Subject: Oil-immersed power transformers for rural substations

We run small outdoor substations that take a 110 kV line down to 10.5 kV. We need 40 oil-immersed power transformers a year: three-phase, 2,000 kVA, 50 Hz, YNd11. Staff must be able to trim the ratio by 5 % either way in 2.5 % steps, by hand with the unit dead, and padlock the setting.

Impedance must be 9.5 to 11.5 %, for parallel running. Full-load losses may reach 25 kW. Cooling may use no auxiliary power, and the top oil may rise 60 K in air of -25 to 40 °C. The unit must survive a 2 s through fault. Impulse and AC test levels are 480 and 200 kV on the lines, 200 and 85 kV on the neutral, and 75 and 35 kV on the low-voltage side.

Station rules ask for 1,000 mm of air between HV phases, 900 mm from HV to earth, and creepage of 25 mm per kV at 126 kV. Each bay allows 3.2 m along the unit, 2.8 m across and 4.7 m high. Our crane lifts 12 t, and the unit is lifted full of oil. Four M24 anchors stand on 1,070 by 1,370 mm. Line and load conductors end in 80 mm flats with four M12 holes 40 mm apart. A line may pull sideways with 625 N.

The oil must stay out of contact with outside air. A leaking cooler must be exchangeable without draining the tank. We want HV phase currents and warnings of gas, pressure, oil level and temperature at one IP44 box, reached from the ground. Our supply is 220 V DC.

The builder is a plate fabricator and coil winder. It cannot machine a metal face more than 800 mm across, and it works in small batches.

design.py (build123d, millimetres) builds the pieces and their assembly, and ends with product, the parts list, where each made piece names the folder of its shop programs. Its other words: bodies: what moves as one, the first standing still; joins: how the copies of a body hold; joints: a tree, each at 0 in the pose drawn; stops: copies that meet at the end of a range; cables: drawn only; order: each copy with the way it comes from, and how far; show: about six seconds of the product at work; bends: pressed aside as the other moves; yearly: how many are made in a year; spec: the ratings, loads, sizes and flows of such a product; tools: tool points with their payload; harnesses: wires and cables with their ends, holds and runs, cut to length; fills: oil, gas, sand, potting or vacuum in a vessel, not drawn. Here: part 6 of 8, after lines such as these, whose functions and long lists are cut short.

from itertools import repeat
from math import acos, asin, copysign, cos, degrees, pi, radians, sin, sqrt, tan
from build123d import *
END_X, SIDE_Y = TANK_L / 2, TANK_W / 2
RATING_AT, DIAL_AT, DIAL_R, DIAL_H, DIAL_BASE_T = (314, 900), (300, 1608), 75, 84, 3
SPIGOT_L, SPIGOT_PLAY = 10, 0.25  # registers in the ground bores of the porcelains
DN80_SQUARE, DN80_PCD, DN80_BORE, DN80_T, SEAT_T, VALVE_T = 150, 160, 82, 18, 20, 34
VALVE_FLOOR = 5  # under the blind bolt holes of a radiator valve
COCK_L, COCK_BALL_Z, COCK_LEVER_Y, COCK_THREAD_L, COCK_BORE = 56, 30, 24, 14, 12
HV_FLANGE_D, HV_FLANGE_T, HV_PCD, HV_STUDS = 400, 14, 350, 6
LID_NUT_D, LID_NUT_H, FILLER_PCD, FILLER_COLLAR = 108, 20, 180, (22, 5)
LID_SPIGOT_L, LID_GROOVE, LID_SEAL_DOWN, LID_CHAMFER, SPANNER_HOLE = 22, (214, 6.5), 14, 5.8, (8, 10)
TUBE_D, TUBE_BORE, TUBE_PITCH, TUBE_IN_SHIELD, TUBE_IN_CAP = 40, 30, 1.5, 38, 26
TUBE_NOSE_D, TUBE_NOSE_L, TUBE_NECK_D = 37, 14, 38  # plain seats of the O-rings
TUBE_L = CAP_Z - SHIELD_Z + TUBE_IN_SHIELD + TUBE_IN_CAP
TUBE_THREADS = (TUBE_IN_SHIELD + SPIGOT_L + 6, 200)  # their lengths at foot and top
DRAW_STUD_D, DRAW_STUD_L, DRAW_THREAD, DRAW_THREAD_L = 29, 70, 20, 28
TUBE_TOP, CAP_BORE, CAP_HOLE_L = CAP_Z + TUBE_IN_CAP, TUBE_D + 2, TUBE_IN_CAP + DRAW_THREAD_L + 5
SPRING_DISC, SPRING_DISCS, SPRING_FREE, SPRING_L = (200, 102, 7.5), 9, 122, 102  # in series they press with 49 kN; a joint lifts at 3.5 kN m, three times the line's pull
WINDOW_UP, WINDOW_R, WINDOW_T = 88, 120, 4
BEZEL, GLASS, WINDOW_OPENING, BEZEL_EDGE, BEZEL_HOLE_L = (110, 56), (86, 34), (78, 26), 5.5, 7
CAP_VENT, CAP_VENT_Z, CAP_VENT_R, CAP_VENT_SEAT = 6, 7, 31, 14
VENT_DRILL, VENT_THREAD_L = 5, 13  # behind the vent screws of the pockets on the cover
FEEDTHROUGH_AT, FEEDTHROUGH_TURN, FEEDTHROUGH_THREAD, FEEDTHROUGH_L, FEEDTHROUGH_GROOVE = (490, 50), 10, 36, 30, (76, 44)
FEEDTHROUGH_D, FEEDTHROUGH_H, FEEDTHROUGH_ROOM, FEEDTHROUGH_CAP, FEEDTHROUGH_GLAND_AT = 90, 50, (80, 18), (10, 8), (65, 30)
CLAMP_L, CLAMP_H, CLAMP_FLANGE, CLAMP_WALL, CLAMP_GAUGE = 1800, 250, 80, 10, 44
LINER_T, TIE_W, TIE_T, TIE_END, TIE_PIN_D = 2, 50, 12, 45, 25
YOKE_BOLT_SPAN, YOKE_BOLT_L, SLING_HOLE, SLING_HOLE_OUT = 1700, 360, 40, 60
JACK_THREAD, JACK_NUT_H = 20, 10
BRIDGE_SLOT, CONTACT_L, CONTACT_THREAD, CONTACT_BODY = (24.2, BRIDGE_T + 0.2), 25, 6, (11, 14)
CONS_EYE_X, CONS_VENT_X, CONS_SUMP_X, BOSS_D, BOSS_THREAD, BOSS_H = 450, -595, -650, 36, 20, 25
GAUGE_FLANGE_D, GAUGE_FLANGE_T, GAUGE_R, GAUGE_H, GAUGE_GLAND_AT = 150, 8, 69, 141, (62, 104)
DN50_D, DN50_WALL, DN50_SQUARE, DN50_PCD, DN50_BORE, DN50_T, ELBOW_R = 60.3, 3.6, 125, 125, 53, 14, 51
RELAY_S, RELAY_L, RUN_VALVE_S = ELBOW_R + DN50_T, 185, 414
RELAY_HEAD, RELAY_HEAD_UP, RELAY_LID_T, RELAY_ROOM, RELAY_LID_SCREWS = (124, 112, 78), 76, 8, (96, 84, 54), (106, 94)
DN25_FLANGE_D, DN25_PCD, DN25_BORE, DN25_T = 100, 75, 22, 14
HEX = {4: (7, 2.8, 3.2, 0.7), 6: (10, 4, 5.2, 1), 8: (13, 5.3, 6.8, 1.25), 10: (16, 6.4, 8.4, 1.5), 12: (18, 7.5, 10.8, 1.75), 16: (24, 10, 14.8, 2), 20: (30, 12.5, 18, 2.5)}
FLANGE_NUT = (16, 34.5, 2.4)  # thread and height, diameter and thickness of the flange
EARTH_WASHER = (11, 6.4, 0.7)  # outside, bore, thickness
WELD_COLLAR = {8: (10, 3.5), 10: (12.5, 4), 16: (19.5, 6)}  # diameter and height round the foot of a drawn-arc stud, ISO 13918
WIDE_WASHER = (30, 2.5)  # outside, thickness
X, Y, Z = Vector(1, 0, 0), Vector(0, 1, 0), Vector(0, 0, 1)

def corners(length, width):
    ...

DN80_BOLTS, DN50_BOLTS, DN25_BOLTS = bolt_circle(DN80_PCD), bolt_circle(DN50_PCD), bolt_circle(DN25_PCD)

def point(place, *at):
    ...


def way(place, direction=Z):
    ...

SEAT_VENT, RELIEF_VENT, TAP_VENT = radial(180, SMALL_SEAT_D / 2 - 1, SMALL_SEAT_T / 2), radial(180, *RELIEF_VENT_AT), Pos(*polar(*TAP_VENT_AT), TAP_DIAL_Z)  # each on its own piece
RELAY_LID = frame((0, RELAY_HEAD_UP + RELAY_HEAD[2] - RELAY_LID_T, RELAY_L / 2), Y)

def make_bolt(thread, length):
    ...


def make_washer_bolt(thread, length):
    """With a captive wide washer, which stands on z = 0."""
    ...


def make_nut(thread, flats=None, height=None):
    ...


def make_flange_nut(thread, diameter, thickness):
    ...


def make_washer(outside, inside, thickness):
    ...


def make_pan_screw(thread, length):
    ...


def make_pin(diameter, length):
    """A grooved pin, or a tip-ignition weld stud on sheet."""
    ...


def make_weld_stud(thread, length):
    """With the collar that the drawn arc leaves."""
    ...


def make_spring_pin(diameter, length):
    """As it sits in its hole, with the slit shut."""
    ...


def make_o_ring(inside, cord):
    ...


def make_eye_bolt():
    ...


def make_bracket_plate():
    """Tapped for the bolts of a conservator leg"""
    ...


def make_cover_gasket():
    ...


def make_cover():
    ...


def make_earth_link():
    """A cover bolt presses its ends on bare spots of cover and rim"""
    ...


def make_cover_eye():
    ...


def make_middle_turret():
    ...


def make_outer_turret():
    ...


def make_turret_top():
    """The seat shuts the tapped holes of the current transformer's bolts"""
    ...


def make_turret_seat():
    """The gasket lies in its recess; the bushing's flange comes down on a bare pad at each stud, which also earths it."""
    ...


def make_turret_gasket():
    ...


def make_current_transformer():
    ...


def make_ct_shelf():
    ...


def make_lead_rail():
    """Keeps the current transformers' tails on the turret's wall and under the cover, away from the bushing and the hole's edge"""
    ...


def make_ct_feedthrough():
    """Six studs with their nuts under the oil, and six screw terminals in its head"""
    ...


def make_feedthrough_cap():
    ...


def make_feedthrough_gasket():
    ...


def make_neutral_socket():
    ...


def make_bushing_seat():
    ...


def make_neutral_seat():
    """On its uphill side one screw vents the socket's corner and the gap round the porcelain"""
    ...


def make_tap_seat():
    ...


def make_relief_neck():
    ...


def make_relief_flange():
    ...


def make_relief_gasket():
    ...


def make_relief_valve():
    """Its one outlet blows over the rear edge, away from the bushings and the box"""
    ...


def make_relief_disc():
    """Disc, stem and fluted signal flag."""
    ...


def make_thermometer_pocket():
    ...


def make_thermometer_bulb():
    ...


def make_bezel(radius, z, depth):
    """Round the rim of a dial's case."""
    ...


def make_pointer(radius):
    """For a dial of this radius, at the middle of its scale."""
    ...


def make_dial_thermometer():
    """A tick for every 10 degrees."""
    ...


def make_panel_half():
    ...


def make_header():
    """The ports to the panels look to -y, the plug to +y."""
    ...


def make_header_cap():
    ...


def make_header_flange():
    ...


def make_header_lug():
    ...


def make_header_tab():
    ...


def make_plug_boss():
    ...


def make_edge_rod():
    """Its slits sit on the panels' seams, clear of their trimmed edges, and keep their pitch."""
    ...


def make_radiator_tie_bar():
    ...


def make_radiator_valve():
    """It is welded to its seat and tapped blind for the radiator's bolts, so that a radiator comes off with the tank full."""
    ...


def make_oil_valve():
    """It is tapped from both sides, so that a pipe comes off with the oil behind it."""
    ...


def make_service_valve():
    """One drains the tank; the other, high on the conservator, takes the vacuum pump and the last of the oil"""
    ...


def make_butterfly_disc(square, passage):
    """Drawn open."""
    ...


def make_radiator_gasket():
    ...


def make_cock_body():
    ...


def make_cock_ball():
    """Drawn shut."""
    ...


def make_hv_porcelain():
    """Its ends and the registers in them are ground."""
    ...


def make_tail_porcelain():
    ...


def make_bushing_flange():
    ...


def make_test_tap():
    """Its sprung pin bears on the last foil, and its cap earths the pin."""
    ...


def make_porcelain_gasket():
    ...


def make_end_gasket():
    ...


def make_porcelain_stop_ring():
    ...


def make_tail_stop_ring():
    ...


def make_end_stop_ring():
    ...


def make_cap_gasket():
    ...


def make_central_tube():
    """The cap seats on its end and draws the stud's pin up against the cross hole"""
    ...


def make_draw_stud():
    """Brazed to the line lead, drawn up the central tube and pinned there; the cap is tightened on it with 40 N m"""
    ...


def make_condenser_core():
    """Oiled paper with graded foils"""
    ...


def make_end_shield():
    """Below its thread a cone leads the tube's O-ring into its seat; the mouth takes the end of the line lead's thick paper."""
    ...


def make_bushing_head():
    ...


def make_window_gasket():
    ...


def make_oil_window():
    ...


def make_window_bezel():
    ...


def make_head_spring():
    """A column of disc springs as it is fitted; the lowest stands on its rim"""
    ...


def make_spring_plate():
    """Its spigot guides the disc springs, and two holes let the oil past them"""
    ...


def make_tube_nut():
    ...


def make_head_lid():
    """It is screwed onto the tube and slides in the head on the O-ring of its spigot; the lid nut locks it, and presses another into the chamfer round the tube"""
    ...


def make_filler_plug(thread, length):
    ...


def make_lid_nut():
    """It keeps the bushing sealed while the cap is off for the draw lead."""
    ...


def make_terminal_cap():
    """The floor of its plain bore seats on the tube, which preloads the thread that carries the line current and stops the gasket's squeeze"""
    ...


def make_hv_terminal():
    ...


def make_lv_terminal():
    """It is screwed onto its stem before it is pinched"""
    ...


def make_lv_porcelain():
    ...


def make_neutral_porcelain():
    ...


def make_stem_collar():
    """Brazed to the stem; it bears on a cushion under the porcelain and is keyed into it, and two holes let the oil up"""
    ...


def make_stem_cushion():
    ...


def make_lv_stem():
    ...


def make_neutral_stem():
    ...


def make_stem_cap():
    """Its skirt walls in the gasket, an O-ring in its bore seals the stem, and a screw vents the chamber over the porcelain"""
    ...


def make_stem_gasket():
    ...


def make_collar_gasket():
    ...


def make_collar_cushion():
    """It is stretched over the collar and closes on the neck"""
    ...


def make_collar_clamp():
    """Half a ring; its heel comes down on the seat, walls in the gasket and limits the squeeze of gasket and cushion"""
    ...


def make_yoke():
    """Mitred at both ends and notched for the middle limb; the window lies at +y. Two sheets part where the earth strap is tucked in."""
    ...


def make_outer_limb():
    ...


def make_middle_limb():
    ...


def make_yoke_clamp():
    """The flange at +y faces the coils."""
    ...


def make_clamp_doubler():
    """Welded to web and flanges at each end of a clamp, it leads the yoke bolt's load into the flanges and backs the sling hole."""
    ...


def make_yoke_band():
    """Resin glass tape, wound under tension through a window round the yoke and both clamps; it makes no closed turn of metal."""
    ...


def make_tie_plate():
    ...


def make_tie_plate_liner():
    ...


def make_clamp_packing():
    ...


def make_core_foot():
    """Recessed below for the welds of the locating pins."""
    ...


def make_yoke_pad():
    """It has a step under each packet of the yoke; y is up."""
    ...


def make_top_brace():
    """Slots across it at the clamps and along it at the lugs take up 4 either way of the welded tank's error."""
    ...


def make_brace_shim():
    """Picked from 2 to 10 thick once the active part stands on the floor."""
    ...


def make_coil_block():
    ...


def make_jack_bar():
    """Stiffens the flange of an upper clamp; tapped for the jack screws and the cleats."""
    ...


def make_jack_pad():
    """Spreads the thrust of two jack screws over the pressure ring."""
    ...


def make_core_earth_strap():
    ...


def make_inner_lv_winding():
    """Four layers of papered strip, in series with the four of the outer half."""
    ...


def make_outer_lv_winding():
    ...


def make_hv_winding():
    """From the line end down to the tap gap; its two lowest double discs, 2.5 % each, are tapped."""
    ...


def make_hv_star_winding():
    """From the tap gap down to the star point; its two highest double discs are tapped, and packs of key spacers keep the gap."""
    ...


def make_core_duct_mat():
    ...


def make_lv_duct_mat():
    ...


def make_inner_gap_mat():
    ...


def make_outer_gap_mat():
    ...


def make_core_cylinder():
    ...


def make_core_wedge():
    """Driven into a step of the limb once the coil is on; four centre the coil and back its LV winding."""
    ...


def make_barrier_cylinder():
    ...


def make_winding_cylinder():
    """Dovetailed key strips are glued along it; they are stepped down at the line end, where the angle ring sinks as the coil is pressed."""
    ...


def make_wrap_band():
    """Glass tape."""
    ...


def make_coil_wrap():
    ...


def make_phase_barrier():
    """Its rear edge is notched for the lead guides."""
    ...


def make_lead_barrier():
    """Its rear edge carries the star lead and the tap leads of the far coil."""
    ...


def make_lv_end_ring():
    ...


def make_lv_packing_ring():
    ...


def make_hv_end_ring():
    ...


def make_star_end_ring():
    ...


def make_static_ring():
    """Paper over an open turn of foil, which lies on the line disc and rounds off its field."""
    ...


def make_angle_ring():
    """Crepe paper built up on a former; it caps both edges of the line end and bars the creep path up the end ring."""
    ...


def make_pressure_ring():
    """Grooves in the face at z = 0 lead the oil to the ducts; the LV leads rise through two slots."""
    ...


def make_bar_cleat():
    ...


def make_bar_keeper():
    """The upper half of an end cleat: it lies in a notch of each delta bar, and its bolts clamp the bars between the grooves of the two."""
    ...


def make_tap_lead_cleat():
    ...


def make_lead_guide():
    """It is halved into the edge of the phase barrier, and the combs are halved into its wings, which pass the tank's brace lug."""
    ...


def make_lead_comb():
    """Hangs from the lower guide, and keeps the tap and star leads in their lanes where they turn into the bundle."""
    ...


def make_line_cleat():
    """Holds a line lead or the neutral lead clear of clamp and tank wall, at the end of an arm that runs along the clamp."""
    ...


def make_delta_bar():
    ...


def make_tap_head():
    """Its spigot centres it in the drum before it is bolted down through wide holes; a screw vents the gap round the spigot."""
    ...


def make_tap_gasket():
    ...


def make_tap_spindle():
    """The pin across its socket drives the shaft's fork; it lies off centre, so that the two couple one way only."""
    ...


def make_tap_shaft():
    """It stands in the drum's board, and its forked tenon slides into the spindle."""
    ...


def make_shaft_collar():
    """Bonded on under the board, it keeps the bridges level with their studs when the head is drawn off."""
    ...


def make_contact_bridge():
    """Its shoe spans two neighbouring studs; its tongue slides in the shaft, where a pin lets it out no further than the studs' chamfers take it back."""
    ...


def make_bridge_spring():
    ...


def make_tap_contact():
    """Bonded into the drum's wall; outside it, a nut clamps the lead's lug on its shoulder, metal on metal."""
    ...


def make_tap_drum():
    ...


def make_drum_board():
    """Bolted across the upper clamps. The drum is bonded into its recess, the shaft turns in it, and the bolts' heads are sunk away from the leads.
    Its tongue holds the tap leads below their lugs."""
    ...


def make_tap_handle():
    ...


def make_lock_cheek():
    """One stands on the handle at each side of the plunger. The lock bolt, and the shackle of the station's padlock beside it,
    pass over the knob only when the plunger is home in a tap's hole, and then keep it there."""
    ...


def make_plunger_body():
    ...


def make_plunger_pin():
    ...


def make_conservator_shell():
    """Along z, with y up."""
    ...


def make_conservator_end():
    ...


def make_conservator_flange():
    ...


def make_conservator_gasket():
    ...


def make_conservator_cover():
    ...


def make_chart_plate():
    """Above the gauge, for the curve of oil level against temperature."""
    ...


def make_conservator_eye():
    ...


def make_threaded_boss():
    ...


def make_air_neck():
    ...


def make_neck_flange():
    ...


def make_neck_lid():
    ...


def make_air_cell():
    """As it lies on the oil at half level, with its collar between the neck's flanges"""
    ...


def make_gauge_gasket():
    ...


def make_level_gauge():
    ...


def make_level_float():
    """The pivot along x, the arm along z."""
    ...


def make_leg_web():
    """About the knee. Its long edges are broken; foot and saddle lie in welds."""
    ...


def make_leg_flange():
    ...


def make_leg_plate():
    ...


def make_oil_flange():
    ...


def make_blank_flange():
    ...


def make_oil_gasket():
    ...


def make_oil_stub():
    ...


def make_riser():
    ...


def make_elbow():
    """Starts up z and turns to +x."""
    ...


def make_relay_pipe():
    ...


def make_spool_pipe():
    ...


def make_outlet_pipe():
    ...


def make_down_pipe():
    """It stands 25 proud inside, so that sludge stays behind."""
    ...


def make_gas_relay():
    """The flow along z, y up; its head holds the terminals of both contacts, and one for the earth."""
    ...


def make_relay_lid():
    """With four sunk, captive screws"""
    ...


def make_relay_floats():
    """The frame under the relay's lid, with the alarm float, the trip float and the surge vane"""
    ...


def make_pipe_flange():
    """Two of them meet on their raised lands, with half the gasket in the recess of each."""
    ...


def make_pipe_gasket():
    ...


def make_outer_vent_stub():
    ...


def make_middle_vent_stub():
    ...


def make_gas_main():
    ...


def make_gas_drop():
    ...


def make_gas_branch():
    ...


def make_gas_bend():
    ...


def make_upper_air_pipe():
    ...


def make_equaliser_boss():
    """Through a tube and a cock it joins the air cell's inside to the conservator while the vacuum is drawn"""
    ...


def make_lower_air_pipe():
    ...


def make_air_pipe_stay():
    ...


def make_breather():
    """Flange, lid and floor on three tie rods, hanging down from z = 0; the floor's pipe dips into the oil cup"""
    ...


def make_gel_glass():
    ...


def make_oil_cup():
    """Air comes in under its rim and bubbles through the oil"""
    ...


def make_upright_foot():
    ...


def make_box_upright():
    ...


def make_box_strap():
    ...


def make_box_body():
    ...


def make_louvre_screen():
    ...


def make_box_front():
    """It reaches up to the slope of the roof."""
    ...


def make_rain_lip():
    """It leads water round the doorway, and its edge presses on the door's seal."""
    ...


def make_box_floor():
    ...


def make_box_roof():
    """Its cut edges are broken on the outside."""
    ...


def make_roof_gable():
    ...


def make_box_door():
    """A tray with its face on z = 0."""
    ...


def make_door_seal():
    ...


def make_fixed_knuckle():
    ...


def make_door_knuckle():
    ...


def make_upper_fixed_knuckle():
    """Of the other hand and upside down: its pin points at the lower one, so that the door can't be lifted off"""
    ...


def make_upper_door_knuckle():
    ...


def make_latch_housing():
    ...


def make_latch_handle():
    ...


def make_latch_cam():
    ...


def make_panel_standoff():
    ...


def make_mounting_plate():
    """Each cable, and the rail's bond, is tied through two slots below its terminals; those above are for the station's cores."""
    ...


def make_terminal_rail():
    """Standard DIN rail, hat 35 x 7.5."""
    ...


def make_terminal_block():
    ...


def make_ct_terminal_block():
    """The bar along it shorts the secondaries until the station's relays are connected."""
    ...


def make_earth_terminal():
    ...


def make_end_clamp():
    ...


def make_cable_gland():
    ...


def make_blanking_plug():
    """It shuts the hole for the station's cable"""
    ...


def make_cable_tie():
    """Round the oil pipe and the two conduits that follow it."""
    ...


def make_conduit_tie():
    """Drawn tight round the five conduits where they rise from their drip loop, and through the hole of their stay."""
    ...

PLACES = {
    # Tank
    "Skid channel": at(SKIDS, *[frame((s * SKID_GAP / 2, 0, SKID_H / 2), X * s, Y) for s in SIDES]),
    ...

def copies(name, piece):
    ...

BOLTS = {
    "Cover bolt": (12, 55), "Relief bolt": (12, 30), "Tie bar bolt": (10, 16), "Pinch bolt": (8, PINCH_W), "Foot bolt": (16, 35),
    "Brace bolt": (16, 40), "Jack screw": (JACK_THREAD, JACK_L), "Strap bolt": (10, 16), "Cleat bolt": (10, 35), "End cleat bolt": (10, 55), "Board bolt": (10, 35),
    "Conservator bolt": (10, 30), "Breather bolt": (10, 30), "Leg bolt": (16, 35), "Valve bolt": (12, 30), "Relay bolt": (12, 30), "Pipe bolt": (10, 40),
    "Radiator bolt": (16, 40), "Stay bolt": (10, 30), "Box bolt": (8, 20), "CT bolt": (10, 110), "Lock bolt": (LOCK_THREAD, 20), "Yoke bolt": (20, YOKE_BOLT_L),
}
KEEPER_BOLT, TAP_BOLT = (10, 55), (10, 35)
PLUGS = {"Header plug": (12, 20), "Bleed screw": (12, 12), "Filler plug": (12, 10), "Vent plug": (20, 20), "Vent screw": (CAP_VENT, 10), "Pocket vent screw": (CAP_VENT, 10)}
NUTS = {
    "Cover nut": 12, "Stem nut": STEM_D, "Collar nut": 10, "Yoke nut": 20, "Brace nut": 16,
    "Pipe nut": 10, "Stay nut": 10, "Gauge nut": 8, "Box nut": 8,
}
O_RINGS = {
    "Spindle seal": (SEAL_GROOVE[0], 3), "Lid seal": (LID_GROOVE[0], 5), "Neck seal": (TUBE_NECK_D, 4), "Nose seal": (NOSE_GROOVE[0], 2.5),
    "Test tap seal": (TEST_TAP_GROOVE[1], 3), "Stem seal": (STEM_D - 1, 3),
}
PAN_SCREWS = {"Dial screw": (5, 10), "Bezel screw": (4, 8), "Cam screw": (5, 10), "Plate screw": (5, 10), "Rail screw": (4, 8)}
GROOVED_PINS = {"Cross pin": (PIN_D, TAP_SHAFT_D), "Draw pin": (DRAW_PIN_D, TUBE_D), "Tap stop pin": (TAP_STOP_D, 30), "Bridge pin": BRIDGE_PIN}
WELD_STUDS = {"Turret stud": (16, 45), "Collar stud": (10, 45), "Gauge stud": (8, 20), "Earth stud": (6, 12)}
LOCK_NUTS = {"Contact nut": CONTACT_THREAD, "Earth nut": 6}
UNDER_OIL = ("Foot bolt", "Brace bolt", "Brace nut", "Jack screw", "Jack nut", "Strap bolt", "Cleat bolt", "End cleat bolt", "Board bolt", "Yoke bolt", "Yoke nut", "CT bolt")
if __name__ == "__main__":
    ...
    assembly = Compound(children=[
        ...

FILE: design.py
        *copies("Bracket plate", make_bracket_plate()),  # Bracket plate
        *copies("Leg plate", make_leg_plate()),  # Leg plate
        *copies("Cover gasket", make_cover_gasket()),  # Cover gasket
        *copies("Cover", make_cover()),  # Cover
        *copies("Cover bolt", make_bolt(*BOLTS["Cover bolt"])),  # Cover bolt
        *copies("Cover nut", make_nut(NUTS["Cover nut"])),  # Cover nut
        *copies("Earth link", make_earth_link()),  # Earth link
        *copies("Cover eye", make_cover_eye()),  # Cover eye
        *copies("Outer turret", make_outer_turret()),  # Outer turret
        *copies("Middle turret", make_middle_turret()),  # Middle turret
        *copies("Turret top", make_turret_top()),  # Turret top
        *copies("Turret seat", make_turret_seat()),  # Turret seat
        *copies("Turret stud", make_weld_stud(*WELD_STUDS["Turret stud"])),  # Turret stud
        *copies("Turret gasket", make_turret_gasket()),  # Turret gasket
        *copies("Turret nut", make_flange_nut(*FLANGE_NUT)),  # Turret nut
        *copies("Current transformer", make_current_transformer()),  # Current transformer
        *copies("CT shelf", make_ct_shelf()),  # CT shelf
        *copies("CT bolt", make_bolt(*BOLTS["CT bolt"])),  # CT bolt
        *copies("Lead rail", make_lead_rail()),  # Lead rail
        *copies("CT feedthrough", make_ct_feedthrough()),  # CT feedthrough
        *copies("Feedthrough cap", make_feedthrough_cap()),  # Feedthrough cap
        *copies("Feedthrough gasket", make_feedthrough_gasket()),  # Feedthrough gasket
        *copies("Neutral socket", make_neutral_socket()),  # Neutral socket
        *copies("Bushing seat", make_bushing_seat()),  # Bushing seat
        *copies("Neutral seat", make_neutral_seat()),  # Neutral seat
        *copies("Tap seat", make_tap_seat()),  # Tap seat
        *copies("Relief neck", make_relief_neck()),  # Relief neck
        *copies("Relief flange", make_relief_flange()),  # Relief flange
        *copies("Relief gasket", make_relief_gasket()),  # Relief gasket
        *copies("Relief valve", make_relief_valve()),  # Relief valve
        *copies("Relief disc", make_relief_disc()),  # Relief disc
        *copies("Relief bolt", make_bolt(*BOLTS["Relief bolt"])),  # Relief bolt
        *copies("Pocket vent screw", make_bolt(*PLUGS["Pocket vent screw"])),  # Pocket vent screw
        *copies("Thermometer pocket", make_thermometer_pocket()),  # Thermometer pocket
        *copies("Thermometer bulb", make_thermometer_bulb()),  # Thermometer bulb
        *copies("Dial thermometer", make_dial_thermometer()),  # Dial thermometer
        *copies("Dial bezel", make_bezel(DIAL_R, DIAL_H, 12)),  # Dial bezel
        *copies("Dial pointer", make_pointer(DIAL_R)),  # Dial pointer
        *copies("Dial screw", make_pan_screw(*PAN_SCREWS["Dial screw"])),  # Dial screw
        *copies("Panel half", make_panel_half()),  # Panel half
        *copies("Header", make_header()),  # Header
        *copies("Header cap", make_header_cap()),  # Header cap
        *copies("Header flange", make_header_flange()),  # Header flange
        *copies("Header lug", make_header_lug()),  # Header lug
        *copies("Header tab", make_header_tab()),  # Header tab
        *copies("Plug boss", make_plug_boss()),  # Plug boss
        *copies("Header plug", make_bolt(*PLUGS["Header plug"])),  # Header plug
        *copies("Edge rod", make_edge_rod()),  # Edge rod
        *copies("Radiator valve", make_radiator_valve()),  # Radiator valve
        *copies("Radiator valve disc", make_butterfly_disc(DN80_SQUARE, DN80_BORE)),  # Radiator valve disc
        *copies("Radiator gasket", make_radiator_gasket()),  # Radiator gasket
        *copies("Radiator bolt", make_bolt(*BOLTS["Radiator bolt"])),  # Radiator bolt
        *copies("Radiator tie bar", make_radiator_tie_bar()),  # Radiator tie bar
        *copies("Tie bar bolt", make_bolt(*BOLTS["Tie bar bolt"])),  # Tie bar bolt
        *copies("Bushing flange", make_bushing_flange()),  # Bushing flange
        *copies("HV porcelain", make_hv_porcelain()),  # HV porcelain
        *copies("Tail porcelain", make_tail_porcelain()),  # Tail porcelain
        *copies("Porcelain gasket", make_porcelain_gasket()),  # Porcelain gasket
        *copies("End gasket", make_end_gasket()),  # End gasket
        *copies("Porcelain stop ring", make_porcelain_stop_ring()),  # Porcelain stop ring
        *copies("Tail stop ring", make_tail_stop_ring()),  # Tail stop ring
        *copies("End stop ring", make_end_stop_ring()),  # End stop ring
        *copies("Cap gasket", make_cap_gasket()),  # Cap gasket
        *copies("End shield", make_end_shield()),  # End shield
        *copies("Central tube", make_central_tube()),  # Central tube
        *copies("Nose seal", make_o_ring(*O_RINGS["Nose seal"])),  # Nose seal
        *copies("Condenser core", make_condenser_core()),  # Condenser core
        *copies("Draw stud", make_draw_stud()),  # Draw stud
        *copies("Draw pin", make_pin(*GROOVED_PINS["Draw pin"])),  # Draw pin
        *copies("Bushing head", make_bushing_head()),  # Bushing head
        *copies("Window gasket", make_window_gasket()),  # Window gasket
        *copies("Oil window", make_oil_window()),  # Oil window
        *copies("Window bezel", make_window_bezel()),  # Window bezel
        *copies("Bezel screw", make_pan_screw(*PAN_SCREWS["Bezel screw"])),  # Bezel screw
        *copies("Head spring", make_head_spring()),  # Head spring
        *copies("Spring plate", make_spring_plate()),  # Spring plate
        *copies("Tube nut", make_tube_nut()),  # Tube nut
        *copies("Lid seal", make_o_ring(*O_RINGS["Lid seal"])),  # Lid seal
        *copies("Head lid", make_head_lid()),  # Head lid
        *copies("Filler plug", make_filler_plug(*PLUGS["Filler plug"])),  # Filler plug
        *copies("Neck seal", make_o_ring(*O_RINGS["Neck seal"])),  # Neck seal
        *copies("Lid nut", make_lid_nut()),  # Lid nut
        *copies("Terminal cap", make_terminal_cap()),  # Terminal cap
        *copies("HV terminal", make_hv_terminal()),  # HV terminal
        *copies("Test tap", make_test_tap()),  # Test tap
        *copies("Test tap seal", make_o_ring(*O_RINGS["Test tap seal"])),  # Test tap seal
        *copies("Eye bolt", make_eye_bolt()),  # Eye bolt
        *copies("Bleed screw", make_bolt(*PLUGS["Bleed screw"])),  # Bleed screw
        *copies("LV porcelain", make_lv_porcelain()),  # LV porcelain
        *copies("Neutral porcelain", make_neutral_porcelain()),  # Neutral porcelain
        *copies("LV stem", make_lv_stem()),  # LV stem
        *copies("Neutral stem", make_neutral_stem()),  # Neutral stem
        *copies("Stem collar", make_stem_collar()),  # Stem collar
        *copies("Stem cushion", make_stem_cushion()),  # Stem cushion
        *copies("Stem gasket", make_stem_gasket()),  # Stem gasket
        *copies("Stem cap", make_stem_cap()),  # Stem cap
        *copies("Stem seal", make_o_ring(*O_RINGS["Stem seal"])),  # Stem seal
        *copies("Vent screw", make_bolt(*PLUGS["Vent screw"])),  # Vent screw
        *copies("Stem nut", make_nut(NUTS["Stem nut"])),  # Stem nut
        *copies("LV terminal", make_lv_terminal()),  # LV terminal
        *copies("Pinch bolt", make_bolt(*BOLTS["Pinch bolt"])),  # Pinch bolt
        *copies("Collar gasket", make_collar_gasket()),  # Collar gasket
        *copies("Collar cushion", make_collar_cushion()),  # Collar cushion
        *copies("Collar clamp", make_collar_clamp()),  # Collar clamp
        *copies("Collar stud", make_weld_stud(*WELD_STUDS["Collar stud"])),  # Collar stud
        *copies("Collar nut", make_nut(NUTS["Collar nut"])),  # Collar nut
        *copies("Core foot", make_core_foot()),  # Core foot
        *copies("Yoke pad", make_yoke_pad()),  # Yoke pad
        *copies("Yoke", make_yoke()),  # Yoke
        *copies("Outer limb", make_outer_limb()),  # Outer limb
        *copies("Middle limb", make_middle_limb()),  # Middle limb
        *copies("Tie plate liner", make_tie_plate_liner()),  # Tie plate liner
        *copies("Tie plate", make_tie_plate()),  # Tie plate
        *copies("Yoke clamp", make_yoke_clamp()),  # Yoke clamp
        *copies("Clamp doubler", make_clamp_doubler()),  # Clamp doubler
        *copies("Clamp packing", make_clamp_packing()),  # Clamp packing
        *copies("Tie plate pin", make_spring_pin(TIE_PIN_D, TIE_T + CLAMP_WALL)),  # Tie plate pin
        *copies("Yoke bolt", make_bolt(*BOLTS["Yoke bolt"])),  # Yoke bolt
        *copies("Yoke nut", make_nut(NUTS["Yoke nut"])),  # Yoke nut
        *copies("Yoke band", make_yoke_band()),  # Yoke band
        *copies("Foot bolt", make_bolt(*BOLTS["Foot bolt"])),  # Foot bolt
        *copies("Top brace", make_top_brace()),  # Top brace
        *copies("Brace shim", make_brace_shim()),  # Brace shim
        *copies("Brace bolt", make_bolt(*BOLTS["Brace bolt"])),  # Brace bolt
        *copies("Brace nut", make_nut(NUTS["Brace nut"])),  # Brace nut
        *copies("Coil block", make_coil_block()),  # Coil block
        *copies("Jack pad", make_jack_pad()),  # Jack pad
        *copies("Jack bar", make_jack_bar()),  # Jack bar
        *copies("Jack screw", make_bolt(*BOLTS["Jack screw"])),  # Jack screw
        *copies("Jack nut", make_nut(JACK_THREAD, height=JACK_NUT_H)),  # Jack nut
        *copies("Core earth strap", make_core_earth_strap()),  # Core earth strap
        *copies("Strap bolt", make_bolt(*BOLTS["Strap bolt"])),  # Strap bolt
        *copies("Core cylinder", make_core_cylinder()),  # Core cylinder
        *copies("Core wedge", make_core_wedge()),  # Core wedge
        *copies("Core duct mat", make_core_duct_mat()),  # Core duct mat
        *copies("Inner LV winding", make_inner_lv_winding()),  # Inner LV winding
        *copies("LV duct mat", make_lv_duct_mat()),  # LV duct mat
        *copies("Outer LV winding", make_outer_lv_winding()),  # Outer LV winding
        *copies("Inner gap mat", make_inner_gap_mat()),  # Inner gap mat
        *copies("Barrier cylinder", make_barrier_cylinder()),  # Barrier cylinder
        *copies("Outer gap mat", make_outer_gap_mat()),  # Outer gap mat
        *copies("Winding cylinder", make_winding_cylinder()),  # Winding cylinder
        *copies("HV star winding", make_hv_star_winding()),  # HV star winding
        *copies("HV winding", make_hv_winding()),  # HV winding
        *copies("Coil wrap", make_coil_wrap()),  # Coil wrap
        *copies("Wrap band", make_wrap_band()),  # Wrap band
        *copies("LV end ring", make_lv_end_ring()),  # LV end ring
        *copies("LV packing ring", make_lv_packing_ring()),  # LV packing ring
        *copies("Star end ring", make_star_end_ring()),  # Star end ring
        *copies("HV end ring", make_hv_end_ring()),  # HV end ring
        *copies("Static ring", make_static_ring()),  # Static ring
        *copies("Angle ring", make_angle_ring()),  # Angle ring
        *copies("Pressure ring", make_pressure_ring()),  # Pressure ring
        *copies("Phase barrier", make_phase_barrier()),  # Phase barrier
        *copies("Lead barrier", make_lead_barrier()),  # Lead barrier
        *copies("Lead guide", make_lead_guide()),  # Lead guide
        *copies("Lead comb", make_lead_comb()),  # Lead comb
        *copies("Line cleat", make_line_cleat()),  # Line cleat
        *copies("Tap lead cleat", make_tap_lead_cleat()),  # Tap lead cleat
        *copies("Bar cleat", make_bar_cleat()),  # Bar cleat
        *copies("Cleat bolt", make_bolt(*BOLTS["Cleat bolt"])),  # Cleat bolt
        *copies("Delta bar", make_delta_bar()),  # Delta bar
        *copies("Bar keeper", make_bar_keeper()),  # Bar keeper
        *copies("End cleat bolt", make_bolt(*BOLTS["End cleat bolt"])),  # End cleat bolt
        *copies("Keeper bolt", make_bolt(*KEEPER_BOLT)),  # Keeper bolt
        *copies("Keeper nut", make_nut(KEEPER_BOLT[0])),  # Keeper nut
        *copies("Tap head", make_tap_head()),  # Tap head
        *copies("Tap gasket", make_tap_gasket()),  # Tap gasket
        *copies("Tap bolt", make_washer_bolt(*TAP_BOLT)),  # Tap bolt
        *copies("Tap spindle", make_tap_spindle()),  # Tap spindle
        *copies("Spindle seal", make_o_ring(*O_RINGS["Spindle seal"])),  # Spindle seal
        *copies("Tap shaft", make_tap_shaft()),  # Tap shaft
        *copies("Shaft collar", make_shaft_collar()),  # Shaft collar
        *copies("Cross pin", make_pin(*GROOVED_PINS["Cross pin"])),  # Cross pin
        *copies("Contact bridge", make_contact_bridge()),  # Contact bridge
        *copies("Bridge spring", make_bridge_spring()),  # Bridge spring
        *copies("Bridge pin", make_pin(*GROOVED_PINS["Bridge pin"])),  # Bridge pin
        *copies("Tap drum", make_tap_drum()),  # Tap drum
        *copies("Drum board", make_drum_board()),  # Drum board
        *copies("Board bolt", make_bolt(*BOLTS["Board bolt"])),  # Board bolt
        *copies("Tap contact", make_tap_contact()),  # Tap contact
        *copies("Contact nut", make_nut(LOCK_NUTS["Contact nut"])),  # Contact nut
        *copies("Tap handle", make_tap_handle()),  # Tap handle
        *copies("Tap stop pin", make_pin(*GROOVED_PINS["Tap stop pin"])),  # Tap stop pin
        *copies("Plunger body", make_plunger_body()),  # Plunger body
        *copies("Plunger pin", make_plunger_pin()),  # Plunger pin
        *copies("Lock cheek", make_lock_cheek()),  # Lock cheek
        *copies("Lock bolt", make_bolt(*BOLTS["Lock bolt"])),  # Lock bolt
        *copies("Conservator shell", make_conservator_shell()),  # Conservator shell
        *copies("Conservator end", make_conservator_end()),  # Conservator end
        *copies("Conservator flange", make_conservator_flange()),  # Conservator flange
        *copies("Conservator gasket", make_conservator_gasket()),  # Conservator gasket
        *copies("Conservator cover", make_conservator_cover()),  # Conservator cover
        *copies("Chart plate", make_chart_plate()),  # Chart plate
        *copies("Conservator bolt", make_bolt(*BOLTS["Conservator bolt"])),  # Conservator bolt
        *copies("Conservator eye", make_conservator_eye()),  # Conservator eye
        *copies("Threaded boss", make_threaded_boss()),  # Threaded boss
        *copies("Vent plug", make_bolt(*PLUGS["Vent plug"])),  # Vent plug
        *copies("Air neck", make_air_neck()),  # Air neck
        *copies("Neck flange", make_neck_flange()),  # Neck flange
        *copies("Neck lid", make_neck_lid()),  # Neck lid
        *copies("Air cell", make_air_cell()),  # Air cell
        *copies("Gauge gasket", make_gauge_gasket()),  # Gauge gasket
        *copies("Level gauge", make_level_gauge()),  # Level gauge
        *copies("Gauge bezel", make_bezel(GAUGE_R, GAUGE_H, 22)),  # Gauge bezel
        *copies("Gauge pointer", make_pointer(GAUGE_R)),  # Gauge pointer
        *copies("Level float", make_level_float()),  # Level float
        *copies("Gauge stud", make_weld_stud(*WELD_STUDS["Gauge stud"])),  # Gauge stud
        *copies("Gauge nut", make_nut(NUTS["Gauge nut"])),  # Gauge nut
        *copies("Leg web", make_leg_web()),  # Leg web
        *copies("Leg flange", make_leg_flange()),  # Leg flange
        *copies("Leg bolt", make_bolt(*BOLTS["Leg bolt"])),  # Leg bolt
        *copies("Oil stub", make_oil_stub()),  # Oil stub
        *copies("Oil flange", make_oil_flange()),  # Oil flange
        *copies("Blank flange", make_blank_flange()),  # Blank flange
        *copies("Oil valve", make_oil_valve()),  # Oil valve
        *copies("Oil valve disc", make_butterfly_disc(DN50_SQUARE, DN50_BORE)),  # Oil valve disc
        *copies("Service valve", make_service_valve()),  # Service valve
        *copies("Service valve disc", make_butterfly_disc(DN50_SQUARE, DN50_BORE)),  # Service valve disc
        *copies("Oil gasket", make_oil_gasket()),  # Oil gasket
        *copies("Valve bolt", make_bolt(*BOLTS["Valve bolt"])),  # Valve bolt
        *copies("Riser", make_riser()),  # Riser
        *copies("Elbow", make_elbow()),  # Elbow
        *copies("Relay pipe", make_relay_pipe()),  # Relay pipe
        *copies("Gas relay", make_gas_relay()),  # Gas relay
        *copies("Relay lid", make_relay_lid()),  # Relay lid
        *copies("Relay floats", make_relay_floats()),  # Relay floats
        *copies("Relay bolt", make_bolt(*BOLTS["Relay bolt"])),  # Relay bolt
        *copies("Spool pipe", make_spool_pipe()),  # Spool pipe
        *copies("Outlet pipe", make_outlet_pipe()),  # Outlet pipe
        *copies("Down pipe", make_down_pipe()),  # Down pipe
        *copies("Cock", make_cock_body()),  # Cock
        *copies("Cock ball", make_cock_ball()),  # Cock ball
        *copies("Outer vent stub", make_outer_vent_stub()),  # Outer vent stub
        *copies("Middle vent stub", make_middle_vent_stub()),  # Middle vent stub
        *copies("Pipe flange", make_pipe_flange()),  # Pipe flange
        *copies("Pipe gasket", make_pipe_gasket()),  # Pipe gasket
        *copies("Pipe bolt", make_bolt(*BOLTS["Pipe bolt"])),  # Pipe bolt
        *copies("Pipe nut", make_nut(NUTS["Pipe nut"])),  # Pipe nut
        *copies("Gas main", make_gas_main()),  # Gas main
        *copies("Gas drop", make_gas_drop()),  # Gas drop
        *copies("Gas branch", make_gas_branch()),  # Gas branch
        *copies("Gas bend", make_gas_bend()),  # Gas bend
        *copies("Upper air pipe", make_upper_air_pipe()),  # Upper air pipe
        *copies("Equaliser boss", make_equaliser_boss()),  # Equaliser boss
        *copies("Lower air pipe", make_lower_air_pipe()),  # Lower air pipe
        *copies("Air pipe stay", make_air_pipe_stay()),  # Air pipe stay
        *copies("Stay bolt", make_bolt(*BOLTS["Stay bolt"])),  # Stay bolt
        *copies("Stay nut", make_nut(NUTS["Stay nut"])),  # Stay nut
        *copies("Breather", make_breather()),  # Breather
        *copies("Breather bolt", make_bolt(*BOLTS["Breather bolt"])),  # Breather bolt
        *copies("Gel glass", make_gel_glass()),  # Gel glass
        *copies("Oil cup", make_oil_cup()),  # Oil cup
        *copies("Upright foot", make_upright_foot()),  # Upright foot
        *copies("Box upright", make_box_upright()),  # Box upright
        *copies("Box strap", make_box_strap()),  # Box strap
        *copies("Box bolt", make_bolt(*BOLTS["Box bolt"])),  # Box bolt
        *copies("Box nut", make_nut(NUTS["Box nut"])),  # Box nut
        *copies("Box body", make_box_body()),  # Box body
        *copies("Louvre screen", make_louvre_screen()),  # Louvre screen
        *copies("Box front", make_box_front()),  # Box front
        *copies("Rain lip", make_rain_lip()),  # Rain lip
        *copies("Box floor", make_box_floor()),  # Box floor
        *copies("Box roof", make_box_roof()),  # Box roof
        *copies("Roof gable", make_roof_gable()),  # Roof gable
        *copies("Box door", make_box_door()),  # Box door
        *copies("Door seal", make_door_seal()),  # Door seal
        *copies("Fixed knuckle", make_fixed_knuckle()),  # Fixed knuckle
        *copies("Door knuckle", make_door_knuckle()),  # Door knuckle
        *copies("Upper fixed knuckle", make_upper_fixed_knuckle()),  # Upper fixed knuckle
        *copies("Upper door knuckle", make_upper_door_knuckle()),  # Upper door knuckle
        *copies("Latch housing", make_latch_housing()),  # Latch housing
        *copies("Latch handle", make_latch_handle()),  # Latch handle
        *copies("Latch nut", make_nut(22, 27, 5)),  # Latch nut
        *copies("Latch cam", make_latch_cam()),  # Latch cam
        *copies("Cam screw", make_pan_screw(*PAN_SCREWS["Cam screw"])),  # Cam screw
        *copies("Panel standoff", make_panel_standoff()),  # Panel standoff
        *copies("Mounting plate", make_mounting_plate()),  # Mounting plate
        *copies("Plate screw", make_pan_screw(*PAN_SCREWS["Plate screw"])),  # Plate screw
        *copies("Terminal rail", make_terminal_rail()),  # Terminal rail
        *copies("Rail screw", make_pan_screw(*PAN_SCREWS["Rail screw"])),  # Rail screw
        *copies("CT terminal block", make_ct_terminal_block()),  # CT terminal block
        *copies("Terminal block", make_terminal_block()),  # Terminal block
        *copies("Earth terminal", make_earth_terminal()),  # Earth terminal
        *copies("End clamp", make_end_clamp()),  # End clamp
        *copies("Cable gland", make_cable_gland()),  # Cable gland
        *copies("Blanking plug", make_blanking_plug()),  # Blanking plug
        *copies("Gland nut", make_nut(25, 30, 5)),  # Gland nut
        *copies("Earth stud", make_pin(*WELD_STUDS["Earth stud"])),  # Earth stud
        *copies("Earth washer", make_washer(*EARTH_WASHER)),  # Earth washer
        *copies("Earth nut", make_nut(LOCK_NUTS["Earth nut"])),  # Earth nut
        *copies("Cable tie", make_cable_tie()),  # Cable tie
        *copies("Conduit tie", make_conduit_tie()),  # Conduit tie
    ])


# The product


def ids(name, *numbers):
    """The copies of a piece: those with these numbers, or all."""
    return [f"{name}-{k}" for k in numbers or range(1, len(PLACES[name]) + 1)]


def every(*names):
    return [copy for name in names for copy in ids(name)]


def share(name, k, parts):
    """The k-th of equal shares of a piece's copies, from 0."""
    size = len(PLACES[name]) // parts
    return ids(name)[k * size:(k + 1) * size]


def place_of(copy):
    name, _, number = copy.rpartition("-")
    return PLACES[name][int(number) - 1]


def xyz(vector):
    return [round(v, 6) + 0 for v in vector]


def made(material, finish, *names, **more):
    return {name: {"folder": name.lower().replace(" ", "_"), "material": material, "finish": finish, **more} for name in names}


def bought(what, material, finish, grams, **more):
    return {"bought": what, "material": material, "finish": finish, "grams": grams, **more}


def standard(name, size):
    """A fastener: plain steel under the oil, stainless in the weather."""
    return {"bought": size, "finish": "steel" if name in UNDER_OIL else "stainless steel"}


def thread(male, d, pitch, start, end, spot=(0, 0)):
    return [{"male": male, "d": d, "pitch": pitch, "from": [*spot, start], "to": [*spot, end]}]


def join(many, few, how="weld"):
    """Joins equal shares of many to each of few."""
    return [[copy, few[k * len(few) // len(many)], how] for k, copy in enumerate(many)]


def join_all(some, others, how="weld"):
    return [[a, b, how] for a in some for b in others]


def put(names, travel, direction=Z, own=True):
    """Steps that bring each copy in along a direction of its own, or of the product."""
    steps = {}
    for copy in names:
        steps.setdefault(tuple(xyz(way(place_of(copy), direction) if own else direction)), []).append(copy)
    return [{"put": together, "from": list(source), "travel": travel} for source, together in steps.items()]


def bring(names, travel, direction=Z):
    return put(names, travel, direction, own=False)


def in_place(names, how="wound"):
    return [{"put": [copy], "in_place": how} for copy in names]


def singly(names, travel):
    """One fastener at a time, along its own axis."""
    return [step for copy in names for step in put([copy], travel)]


def reach_in(names, travel, side):
    """Fasteners that are brought in from the side, side(position), and then along their own axis."""
    steps = {}
    for copy in names:
        place = place_of(copy)
        steps.setdefault((tuple(xyz(way(place) * travel)), tuple(xyz(side(place.position)))), []).append(copy)
    return [{"put": together, "path": [list(move) for move in path]} for path, together in steps.items()]


def nearer_side(position):
    return X * copysign(200, position.X) if abs(position.X) > END_X and abs(position.Y) < SIDE_Y else Y * copysign(300, position.Y)


def group(name, first, *steps):
    return [{"group": name, "steps": [{"put": first}, *(step for some in steps for step in some)]}]


def route(diameter, finish, *points):
    """A tube that runs straight between points, and leaves the straight six diameters before each."""
    points = [Vector(p) for p in points]
    legs = [b - a for a, b in zip(points, points[1:])]
    room = [leg.length * (0.9 if k in (0, len(legs) - 1) else 0.49) for k, leg in enumerate(legs)]
    setbacks = [0, *(min(6 * diameter, *pair) for pair in zip(room, room[1:])), 0]
    through = []
    for k, heading in enumerate(leg.normalized() for leg in legs):
        through += [["tank", xyz(p), xyz(heading)] for p in (points[k] + heading * setbacks[k], points[k + 1] - heading * setbacks[k + 1])]
    return {"d": diameter, "finish": finish, "through": through}


STEEL, STAINLESS, ALLOY = "mild steel S235", "stainless steel 304", "aluminium 6061-T6"
STRONG_STEEL = "structural steel S355"
GREY, OIL_PAINT, PORCELAIN, PRESSBOARD, PAPER = "#c3c5c3 paint", "#d9d3b4 paint", "#35141a plastic", "#c49a5c plastic", "#b07a3a plastic"
RADIATOR_VALVE, OIL_VALVE, BALL_COCK = "weld-on transformer butterfly valve DN80 with friction gland", "lugged transformer butterfly valve DN50 with friction gland", "ball valve DN12, M20 male with captive NBR seal"
SERVICE_VALVE = "weld-on transformer butterfly valve DN50 with friction gland, vacuum-tight"

RELIEF_VALVE, LEVEL_GAUGE = "spring-loaded pressure relief valve 80 mm, 55 kPa, with bleed port, flag and trip switch 220 V 1 A on 2.5 m of cable", "magnetic oil level gauge with float and two switches 220 V 1 A on 6.5 m of cable"
INDEX_PLUNGER, PIN_HINGE, DOOR_LATCH = "spring index plunger M16 x 1.5, pin 8", "stainless weld-on lift-off hinge 10 x 50 with stop", "quarter-turn L-handle lock 22 with cam and friction seal"
THERMOMETER = "capillary dial thermometer 160, 0 to 120 C, two contacts 220 V 1 A on 2 m of cable"
GAS_RELAY, BREATHER = "gas relay DN50 with two floats, alarm and trip contacts 220 V 1 A", "silica gel breather 1.5 kg with oil cup, tapped flange DN25"

PIECES = {
    **made(STEEL, GREY, "Skid top plate", "Skid foot plate", "Skid tie", "Long gasket stop", "Short gasket stop", "Radiator seat", "Instrument bracket",
           "Cable stay", "Conduit stay", "Locating pin", "Brace lug", "Bracket cheek", "Leg plate", "Cover eye", "Outer turret", "Middle turret", "Turret top", "Turret seat",
           "Neutral socket", "Bushing seat", "Neutral seat", "Tap seat", "Relief neck", "Relief flange", "Thermometer pocket", "Header", "Header cap", "Header flange", "Header lug", "Header tab",
           "Plug boss", "Edge rod", "Radiator tie bar", "Conservator shell", "Conservator end", "Conservator flange", "Conservator cover", "Conservator eye", "Threaded boss",
           "Air neck", "Neck flange", "Neck lid", "Leg web", "Leg flange", "Oil stub", "Oil flange", "Blank flange", "Riser", "Relay pipe", "Spool pipe", "Outlet pipe",
           "Down pipe", "Outer vent stub", "Middle vent stub", "Pipe flange", "Gas main", "Gas drop", "Gas branch", "Gas bend", "Upper air pipe", "Lower air pipe",
           "Air pipe stay", "Upright foot", "Box upright", "Tap handle", "Chart plate", "Bracket plate", "Lock cheek", "Equaliser boss"),
    **made(STRONG_STEEL, GREY, "Skid channel", "Tank floor", "Side wall", "Box end wall", "Drain end wall", "Long rim bar", "Short rim bar", "Upright rib", "Lug rib", "Floor gusset",
           "Middle belt rib", "Outer belt rib", "End belt rib", "Slotted belt rib", "Cover"),  # the tank is filled under full vacuum
    **made(STRONG_STEEL, "#b5121b paint", "Lifting lug"),
    **made(STRONG_STEEL, OIL_PAINT, "Tie plate", "Yoke clamp", "Clamp doubler", "Jack bar"),
    **made(STEEL, OIL_PAINT, "Core foot", "Top brace", "Jack pad"),
    **made(STEEL, "steel", "Brace shim"),
    **made("steel DC01", GREY, "Panel half"),
    **made("galvanised steel DX51D", "zinc steel", "Mounting plate"),
    **made(STAINLESS, "stainless steel", "Earth tab", "Earthing boss", "Tap spindle",
           "Box strap", "Box body", "Box front", "Rain lip", "Box floor", "Box roof", "Roof gable", "Box door"),
    **made("spring steel", "blackened steel", "Bridge spring"),
    **made("grain-oriented electrical steel", "steel", "Yoke", "Outer limb", "Middle limb"),
    **made("aluminium A356", "#bcc3c8 paint", "Bushing flange"),
    **made("aluminium A356", "aluminium", "Bushing head"),
    **made(ALLOY, "aluminium", "Spring plate", "Window bezel", "Tap head", "Collar clamp"),
    **made(ALLOY, "aluminium", "Head lid", threads=thread(False, TUBE_D, TUBE_PITCH, -LID_SPIGOT_L, 0)),
    **made(ALLOY, "aluminium", "Central tube", threads=thread(True, TUBE_D, TUBE_PITCH, TUBE_NOSE_L, TUBE_THREADS[0]) + thread(True, TUBE_D, TUBE_PITCH, TUBE_L - TUBE_THREADS[1], TUBE_L)),
    **made(ALLOY, "aluminium", "End shield", threads=thread(False, TUBE_D, TUBE_PITCH, SPIGOT_L, TUBE_NOSE_L - TUBE_IN_SHIELD - 2)),
    **made(ALLOY, "aluminium", "Lid nut", threads=thread(False, TUBE_D, TUBE_PITCH, 0, LID_NUT_H)),
    **made("brass C360", "tin", "Terminal cap", threads=thread(False, DRAW_THREAD, TUBE_PITCH, TUBE_IN_CAP, CAP_HOLE_L)),
    **made("copper ETP", "copper", "Draw stud", threads=thread(True, DRAW_THREAD, TUBE_PITCH, 3, DRAW_THREAD_L)),
    **made("brass C360", "tin", "Stem cap", "LV stem"),
    **made("brass C360", "brass", "Neutral stem", "Stem collar"),
    **made("brass C360", "brass", "Tap contact", threads=thread(True, CONTACT_THREAD, HEX[CONTACT_THREAD][3], CONTACT_BODY[1] + 1.5, CONTACT_L)),
    **made("brass CC754S", "tin", "HV terminal", "LV terminal"),
    **made("copper ETP", "copper", "Delta bar", "Core earth strap", "Contact bridge"),
    **made("copper ETP", "tin", "Earth link"),
    **made("copper winding", "copper", "Inner LV winding", "Outer LV winding", "HV winding", "HV star winding"),
    **made("porcelain", PORCELAIN, "HV porcelain", "Tail porcelain", "LV porcelain", "Neutral porcelain"),
    **made("insulation winding", PRESSBOARD, "Condenser core", "Core cylinder", "Barrier cylinder", "Winding cylinder", "Coil wrap", "Static ring", "Angle ring",
           "Core duct mat", "LV duct mat", "Inner gap mat", "Outer gap mat"),
    **made("insulation winding", "#e8e2cf plastic", "Wrap band", "Yoke band"),
    **made("laminated pressboard", PRESSBOARD, "LV end ring", "LV packing ring", "HV end ring", "Star end ring", "Clamp packing", "Yoke pad", "CT shelf", "Phase barrier", "Lead barrier"),
    **made("pressboard", PRESSBOARD, "Tie plate liner", "Tail stop ring", "End stop ring", "Stem cushion"),
    **made("aramid paper", "#4a4038 plastic", "Porcelain stop ring"),
    **made("beech", "beech", "Core wedge"),
    **made("densified wood", "beech", "Pressure ring", "Coil block", "Tap lead cleat", "Bar cleat", "Bar keeper", "Line cleat", "Lead guide", "Drum board"),
    **made("G10 laminate", "#a9b060 plastic", "Tap shaft", "Shaft collar"),
    **made("filament-wound GRP", "#a9b060 plastic", "Tap drum"),
    **made("rubber NBR", "black rubber", "Cover gasket", "Turret gasket", "Relief gasket", "Radiator gasket", "Porcelain gasket", "End gasket", "Cap gasket", "Stem gasket",
           "Collar gasket", "Tap gasket", "Conservator gasket", "Gauge gasket", "Oil gasket", "Pipe gasket", "Window gasket", "Feedthrough gasket", "Collar cushion"),
    **made("foam", "black rubber", "Door seal"),
    **made(STEEL, GREY, "Tie bridge"),
    **made(STEEL, OIL_PAINT, "Lead rail"),
    **made("laminated pressboard", PRESSBOARD, "Lead comb"),
    **{name: standard(name, f"ISO4017 M{d}x{length}") for name, (d, length) in BOLTS.items()},
    **{name: standard(name, f"ISO4032 M{d}") for name, d in NUTS.items()},
    **{name: standard(name, f"ISO7045 M{d}x{length}") for name, (d, length) in PAN_SCREWS.items()},
    **{name: bought(f"grooved pin {d} x {length}, ISO 8740", STAINLESS, "stainless steel", round(d * d * length * pi / 510)) for name, (d, length) in GROOVED_PINS.items()},
    "Tie plate pin": bought(f"heavy slotted spring pin {TIE_PIN_D} x {TIE_T + CLAMP_WALL}, ISO 8752", "spring steel", "blackened steel", 52),
    **{name: bought(f"weld stud M{d} x {length}, ISO 13918", STAINLESS, "stainless steel", round(d * d * length * pi / 510), threads=thread(True, d, HEX[d][3], WELD_COLLAR.get(d, (d, d / 4))[1], length))
       for name, (d, length) in WELD_STUDS.items()},
    "Box bolt": {"bought": "ISO4017 M{}x{}".format(*BOLTS["Box bolt"]), "finish": "brass"},
    "Yoke bolt": bought(f"long hexagon bolt M20 x {YOKE_BOLT_L}, DIN 601", STEEL, "steel", 860, threads=thread(True, 20, HEX[20][3], 65 - YOKE_BOLT_L, -YOKE_BOLT_L)),
    **{name: bought(f"all-metal lock nut M{d}, ISO 7719", STAINLESS, "stainless steel", round(d ** 3 / 90), threads=thread(False, d, HEX[d][3], 0, HEX[d][2])) for name, d in LOCK_NUTS.items()},
    **{name: bought(f"hexagon screw plug M{d} x {length} with captive NBR seal", STAINLESS, "stainless steel", round(d * d * (length + 1.6 * d) * pi / 510), threads=thread(True, d, HEX[d][3], 0, -length))
       for name, (d, length) in PLUGS.items()},
    **{name: {"bought": f"ORING {inside}x{cord}"} for name, (inside, cord) in O_RINGS.items()},
    "Turret nut": bought("serrated hexagon flange nut M16, DIN 6923", STAINLESS, "stainless steel", 48, threads=thread(False, 16, HEX[16][3], 0, 16)),
    "Jack nut": standard("Jack nut", f"ISO4035 M{JACK_THREAD}"),
    "Keeper bolt": bought("insulating hexagon bolt M{} x {}, glass epoxy".format(*KEEPER_BOLT), "G10 laminate", "#a9b060 plastic", 10, threads=thread(True, 10, HEX[10][3], 0, -KEEPER_BOLT[1])),
    "Keeper nut": bought("insulating hexagon nut M10, glass epoxy", "G10 laminate", "#a9b060 plastic", 3, threads=thread(False, 10, HEX[10][3], 0, HEX[10][2])),
    "Tap bolt": bought("hexagon bolt M{} x {} with captive large washer, ISO 10644".format(*TAP_BOLT), STAINLESS, "stainless steel", 44, threads=thread(True, 10, HEX[10][3], 0, WIDE_WASHER[1] - TAP_BOLT[1])),
    "Earth washer": bought("toothed lock washer M6, DIN 6798 A", STAINLESS, "stainless steel", 0.4),
    "Eye bolt": bought("eye bolt M10, DIN 580, shank cut to 13", STEEL, "#bcc3c8 paint", 110, threads=thread(True, 10, 1.5, 0, 1 - HV_FLANGE_T)),
    "Head spring": bought(f"column of {SPRING_DISCS} disc springs B 200, DIN 2093, in series, free length {SPRING_FREE}", "spring steel", "blackened steel", 12300),
    "Tube nut": bought("slotted lock nut KM8, M40 x 1.5", STEEL, "steel", 85, threads=thread(False, TUBE_D, TUBE_PITCH, 0, 9)),
    "Test tap": bought("bushing test tap 2 kV with earthing cap, M20 x 1.5", "brass C360", "nickel", 220, threads=thread(True, 20, 1.5, 0, -16)),
    "Oil window": bought(f"oval oil sight glass {GLASS[0]} x {GLASS[1]} x {WINDOW_T}, toughened", "glass", "#8c2f3a plastic", 27),
    "Elbow": bought("butt-weld elbow 60.3 x 3.6, short radius", STEEL, GREY, 400),
    "Current transformer": bought("ring current transformer 50/1 A, 10 VA, with PTFE tails 2.5 mm2", "copper winding", PAPER, 21000),
    "CT feedthrough": bought("six-pole oil-tight feedthrough, studs M4 to screw terminals 4 mm2, with star link and conduit gland, 500 V 20 A, M36 x 2", "cast epoxy", GREY, 650,
                             threads=thread(True, FEEDTHROUGH_THREAD, 2, 0, -FEEDTHROUGH_L) + thread(False, FEEDTHROUGH_ROOM[0], 2, FEEDTHROUGH_H, FEEDTHROUGH_H - 12)),
    "Feedthrough cap": bought("screw cap M80 x 2 with captive NBR seal", "cast epoxy", GREY, 150, threads=thread(True, FEEDTHROUGH_ROOM[0], 2, 0, -FEEDTHROUGH_CAP[1])),
    "Radiator valve": bought(RADIATOR_VALVE, "cast steel", GREY, 3700, threads=[t for spot in DN80_BOLTS for t in thread(False, 16, 2, VALVE_FLOOR, VALVE_T, spot)]),
    "Radiator valve disc": bought(RADIATOR_VALVE, STEEL, "zinc steel", 260),
    "Oil valve": bought(OIL_VALVE, "cast steel", "#aeb3b4 paint", 2900, threads=[t for spot in DN50_BOLTS for t in thread(False, 12, 1.75, 0, VALVE_T, spot)]),
    "Oil valve disc": bought(OIL_VALVE, STEEL, "zinc steel", 150),
    "Service valve": bought(SERVICE_VALVE, "cast steel", GREY, 3000, threads=[t for spot in DN50_BOLTS for t in thread(False, 12, 1.75, VALVE_FLOOR, VALVE_T, spot)]),
    "Service valve disc": bought(SERVICE_VALVE, STEEL, "zinc steel", 150),
    "Cock": bought(BALL_COCK, "brass CW617N", "nickel", 380, threads=thread(True, BOSS_THREAD, HEX[BOSS_THREAD][3], 0, -COCK_THREAD_L)),
    "Cock ball": bought(BALL_COCK, STAINLESS, "stainless steel", 65),
    "Relief valve": bought(RELIEF_VALVE, "aluminium A356", "stainless steel", 5200,
                           threads=[{"male": False, "d": CAP_VENT, "pitch": HEX[CAP_VENT][3], "from": xyz(point(RELIEF_VENT)), "to": xyz(point(RELIEF_VENT, 0, 0, -VENT_THREAD_L))}]),
    "Relief disc": bought(RELIEF_VALVE, ALLOY, "#e0352f paint", 280),
    "Gas relay": bought(GAS_RELAY, "aluminium A356", "#aeb6b5 paint", 5100,
                        threads=[t for z in (0, RELAY_L - DN50_T) for spot in DN50_BOLTS for t in thread(False, 12, 1.75, z, z + DN50_T, spot)]
                        + [{"male": False, "d": 5, "pitch": 0.8, "from": xyz(point(RELAY_LID, x, y, 0)), "to": xyz(point(RELAY_LID, x, y, -12))} for x, y in corners(*RELAY_LID_SCREWS)]),
    "Relay lid": bought("cast lid with NBR seal and four captive screws M5", "aluminium A356", "#aeb6b5 paint", 300,
                        threads=[t for spot in corners(*RELAY_LID_SCREWS) for t in thread(True, 5, 0.8, 0, RELAY_LID_T / 2 - 12, spot)]),
    "Relay floats": bought(GAS_RELAY, "brass C260", "brass", 100),
    "Level gauge": bought(LEVEL_GAUGE, "aluminium A356", "#a3aeac paint", 3000),
    "Gauge bezel": bought(LEVEL_GAUGE, ALLOY, GREY, 200),
    "Gauge pointer": bought(LEVEL_GAUGE, ALLOY, "black paint", 2),
    "Level float": bought(LEVEL_GAUGE, STAINLESS, "stainless steel", 180),
    "Air cell": bought("conservator air cell 600 x 1340, nitrile-coated fabric", "rubber NBR", "black rubber", 5000),
    "Breather": bought(BREATHER, "aluminium A356", "#aeb6b5 paint", 2100, threads=[t for spot in DN25_BOLTS for t in thread(False, 10, 1.5, 0, -DN25_T, spot)]),
    "Gel glass": bought(BREATHER, "glass", "#d98a3a plastic", 2200),
    "Oil cup": bought(BREATHER, "glass", "clear", 130),
    "Dial thermometer": bought(THERMOMETER, "aluminium A356", "#4a4a4c paint", 1900),
    "Dial bezel": bought(THERMOMETER, STAINLESS, "stainless steel", 300),
    "Dial pointer": bought(THERMOMETER, ALLOY, "aluminium", 2),
    "Thermometer bulb": bought("thermometer bulb 14 x 140 with union M20 x 1.5", "brass C360", "nickel", 240, threads=thread(True, 20, 1.5, 0, -16)),
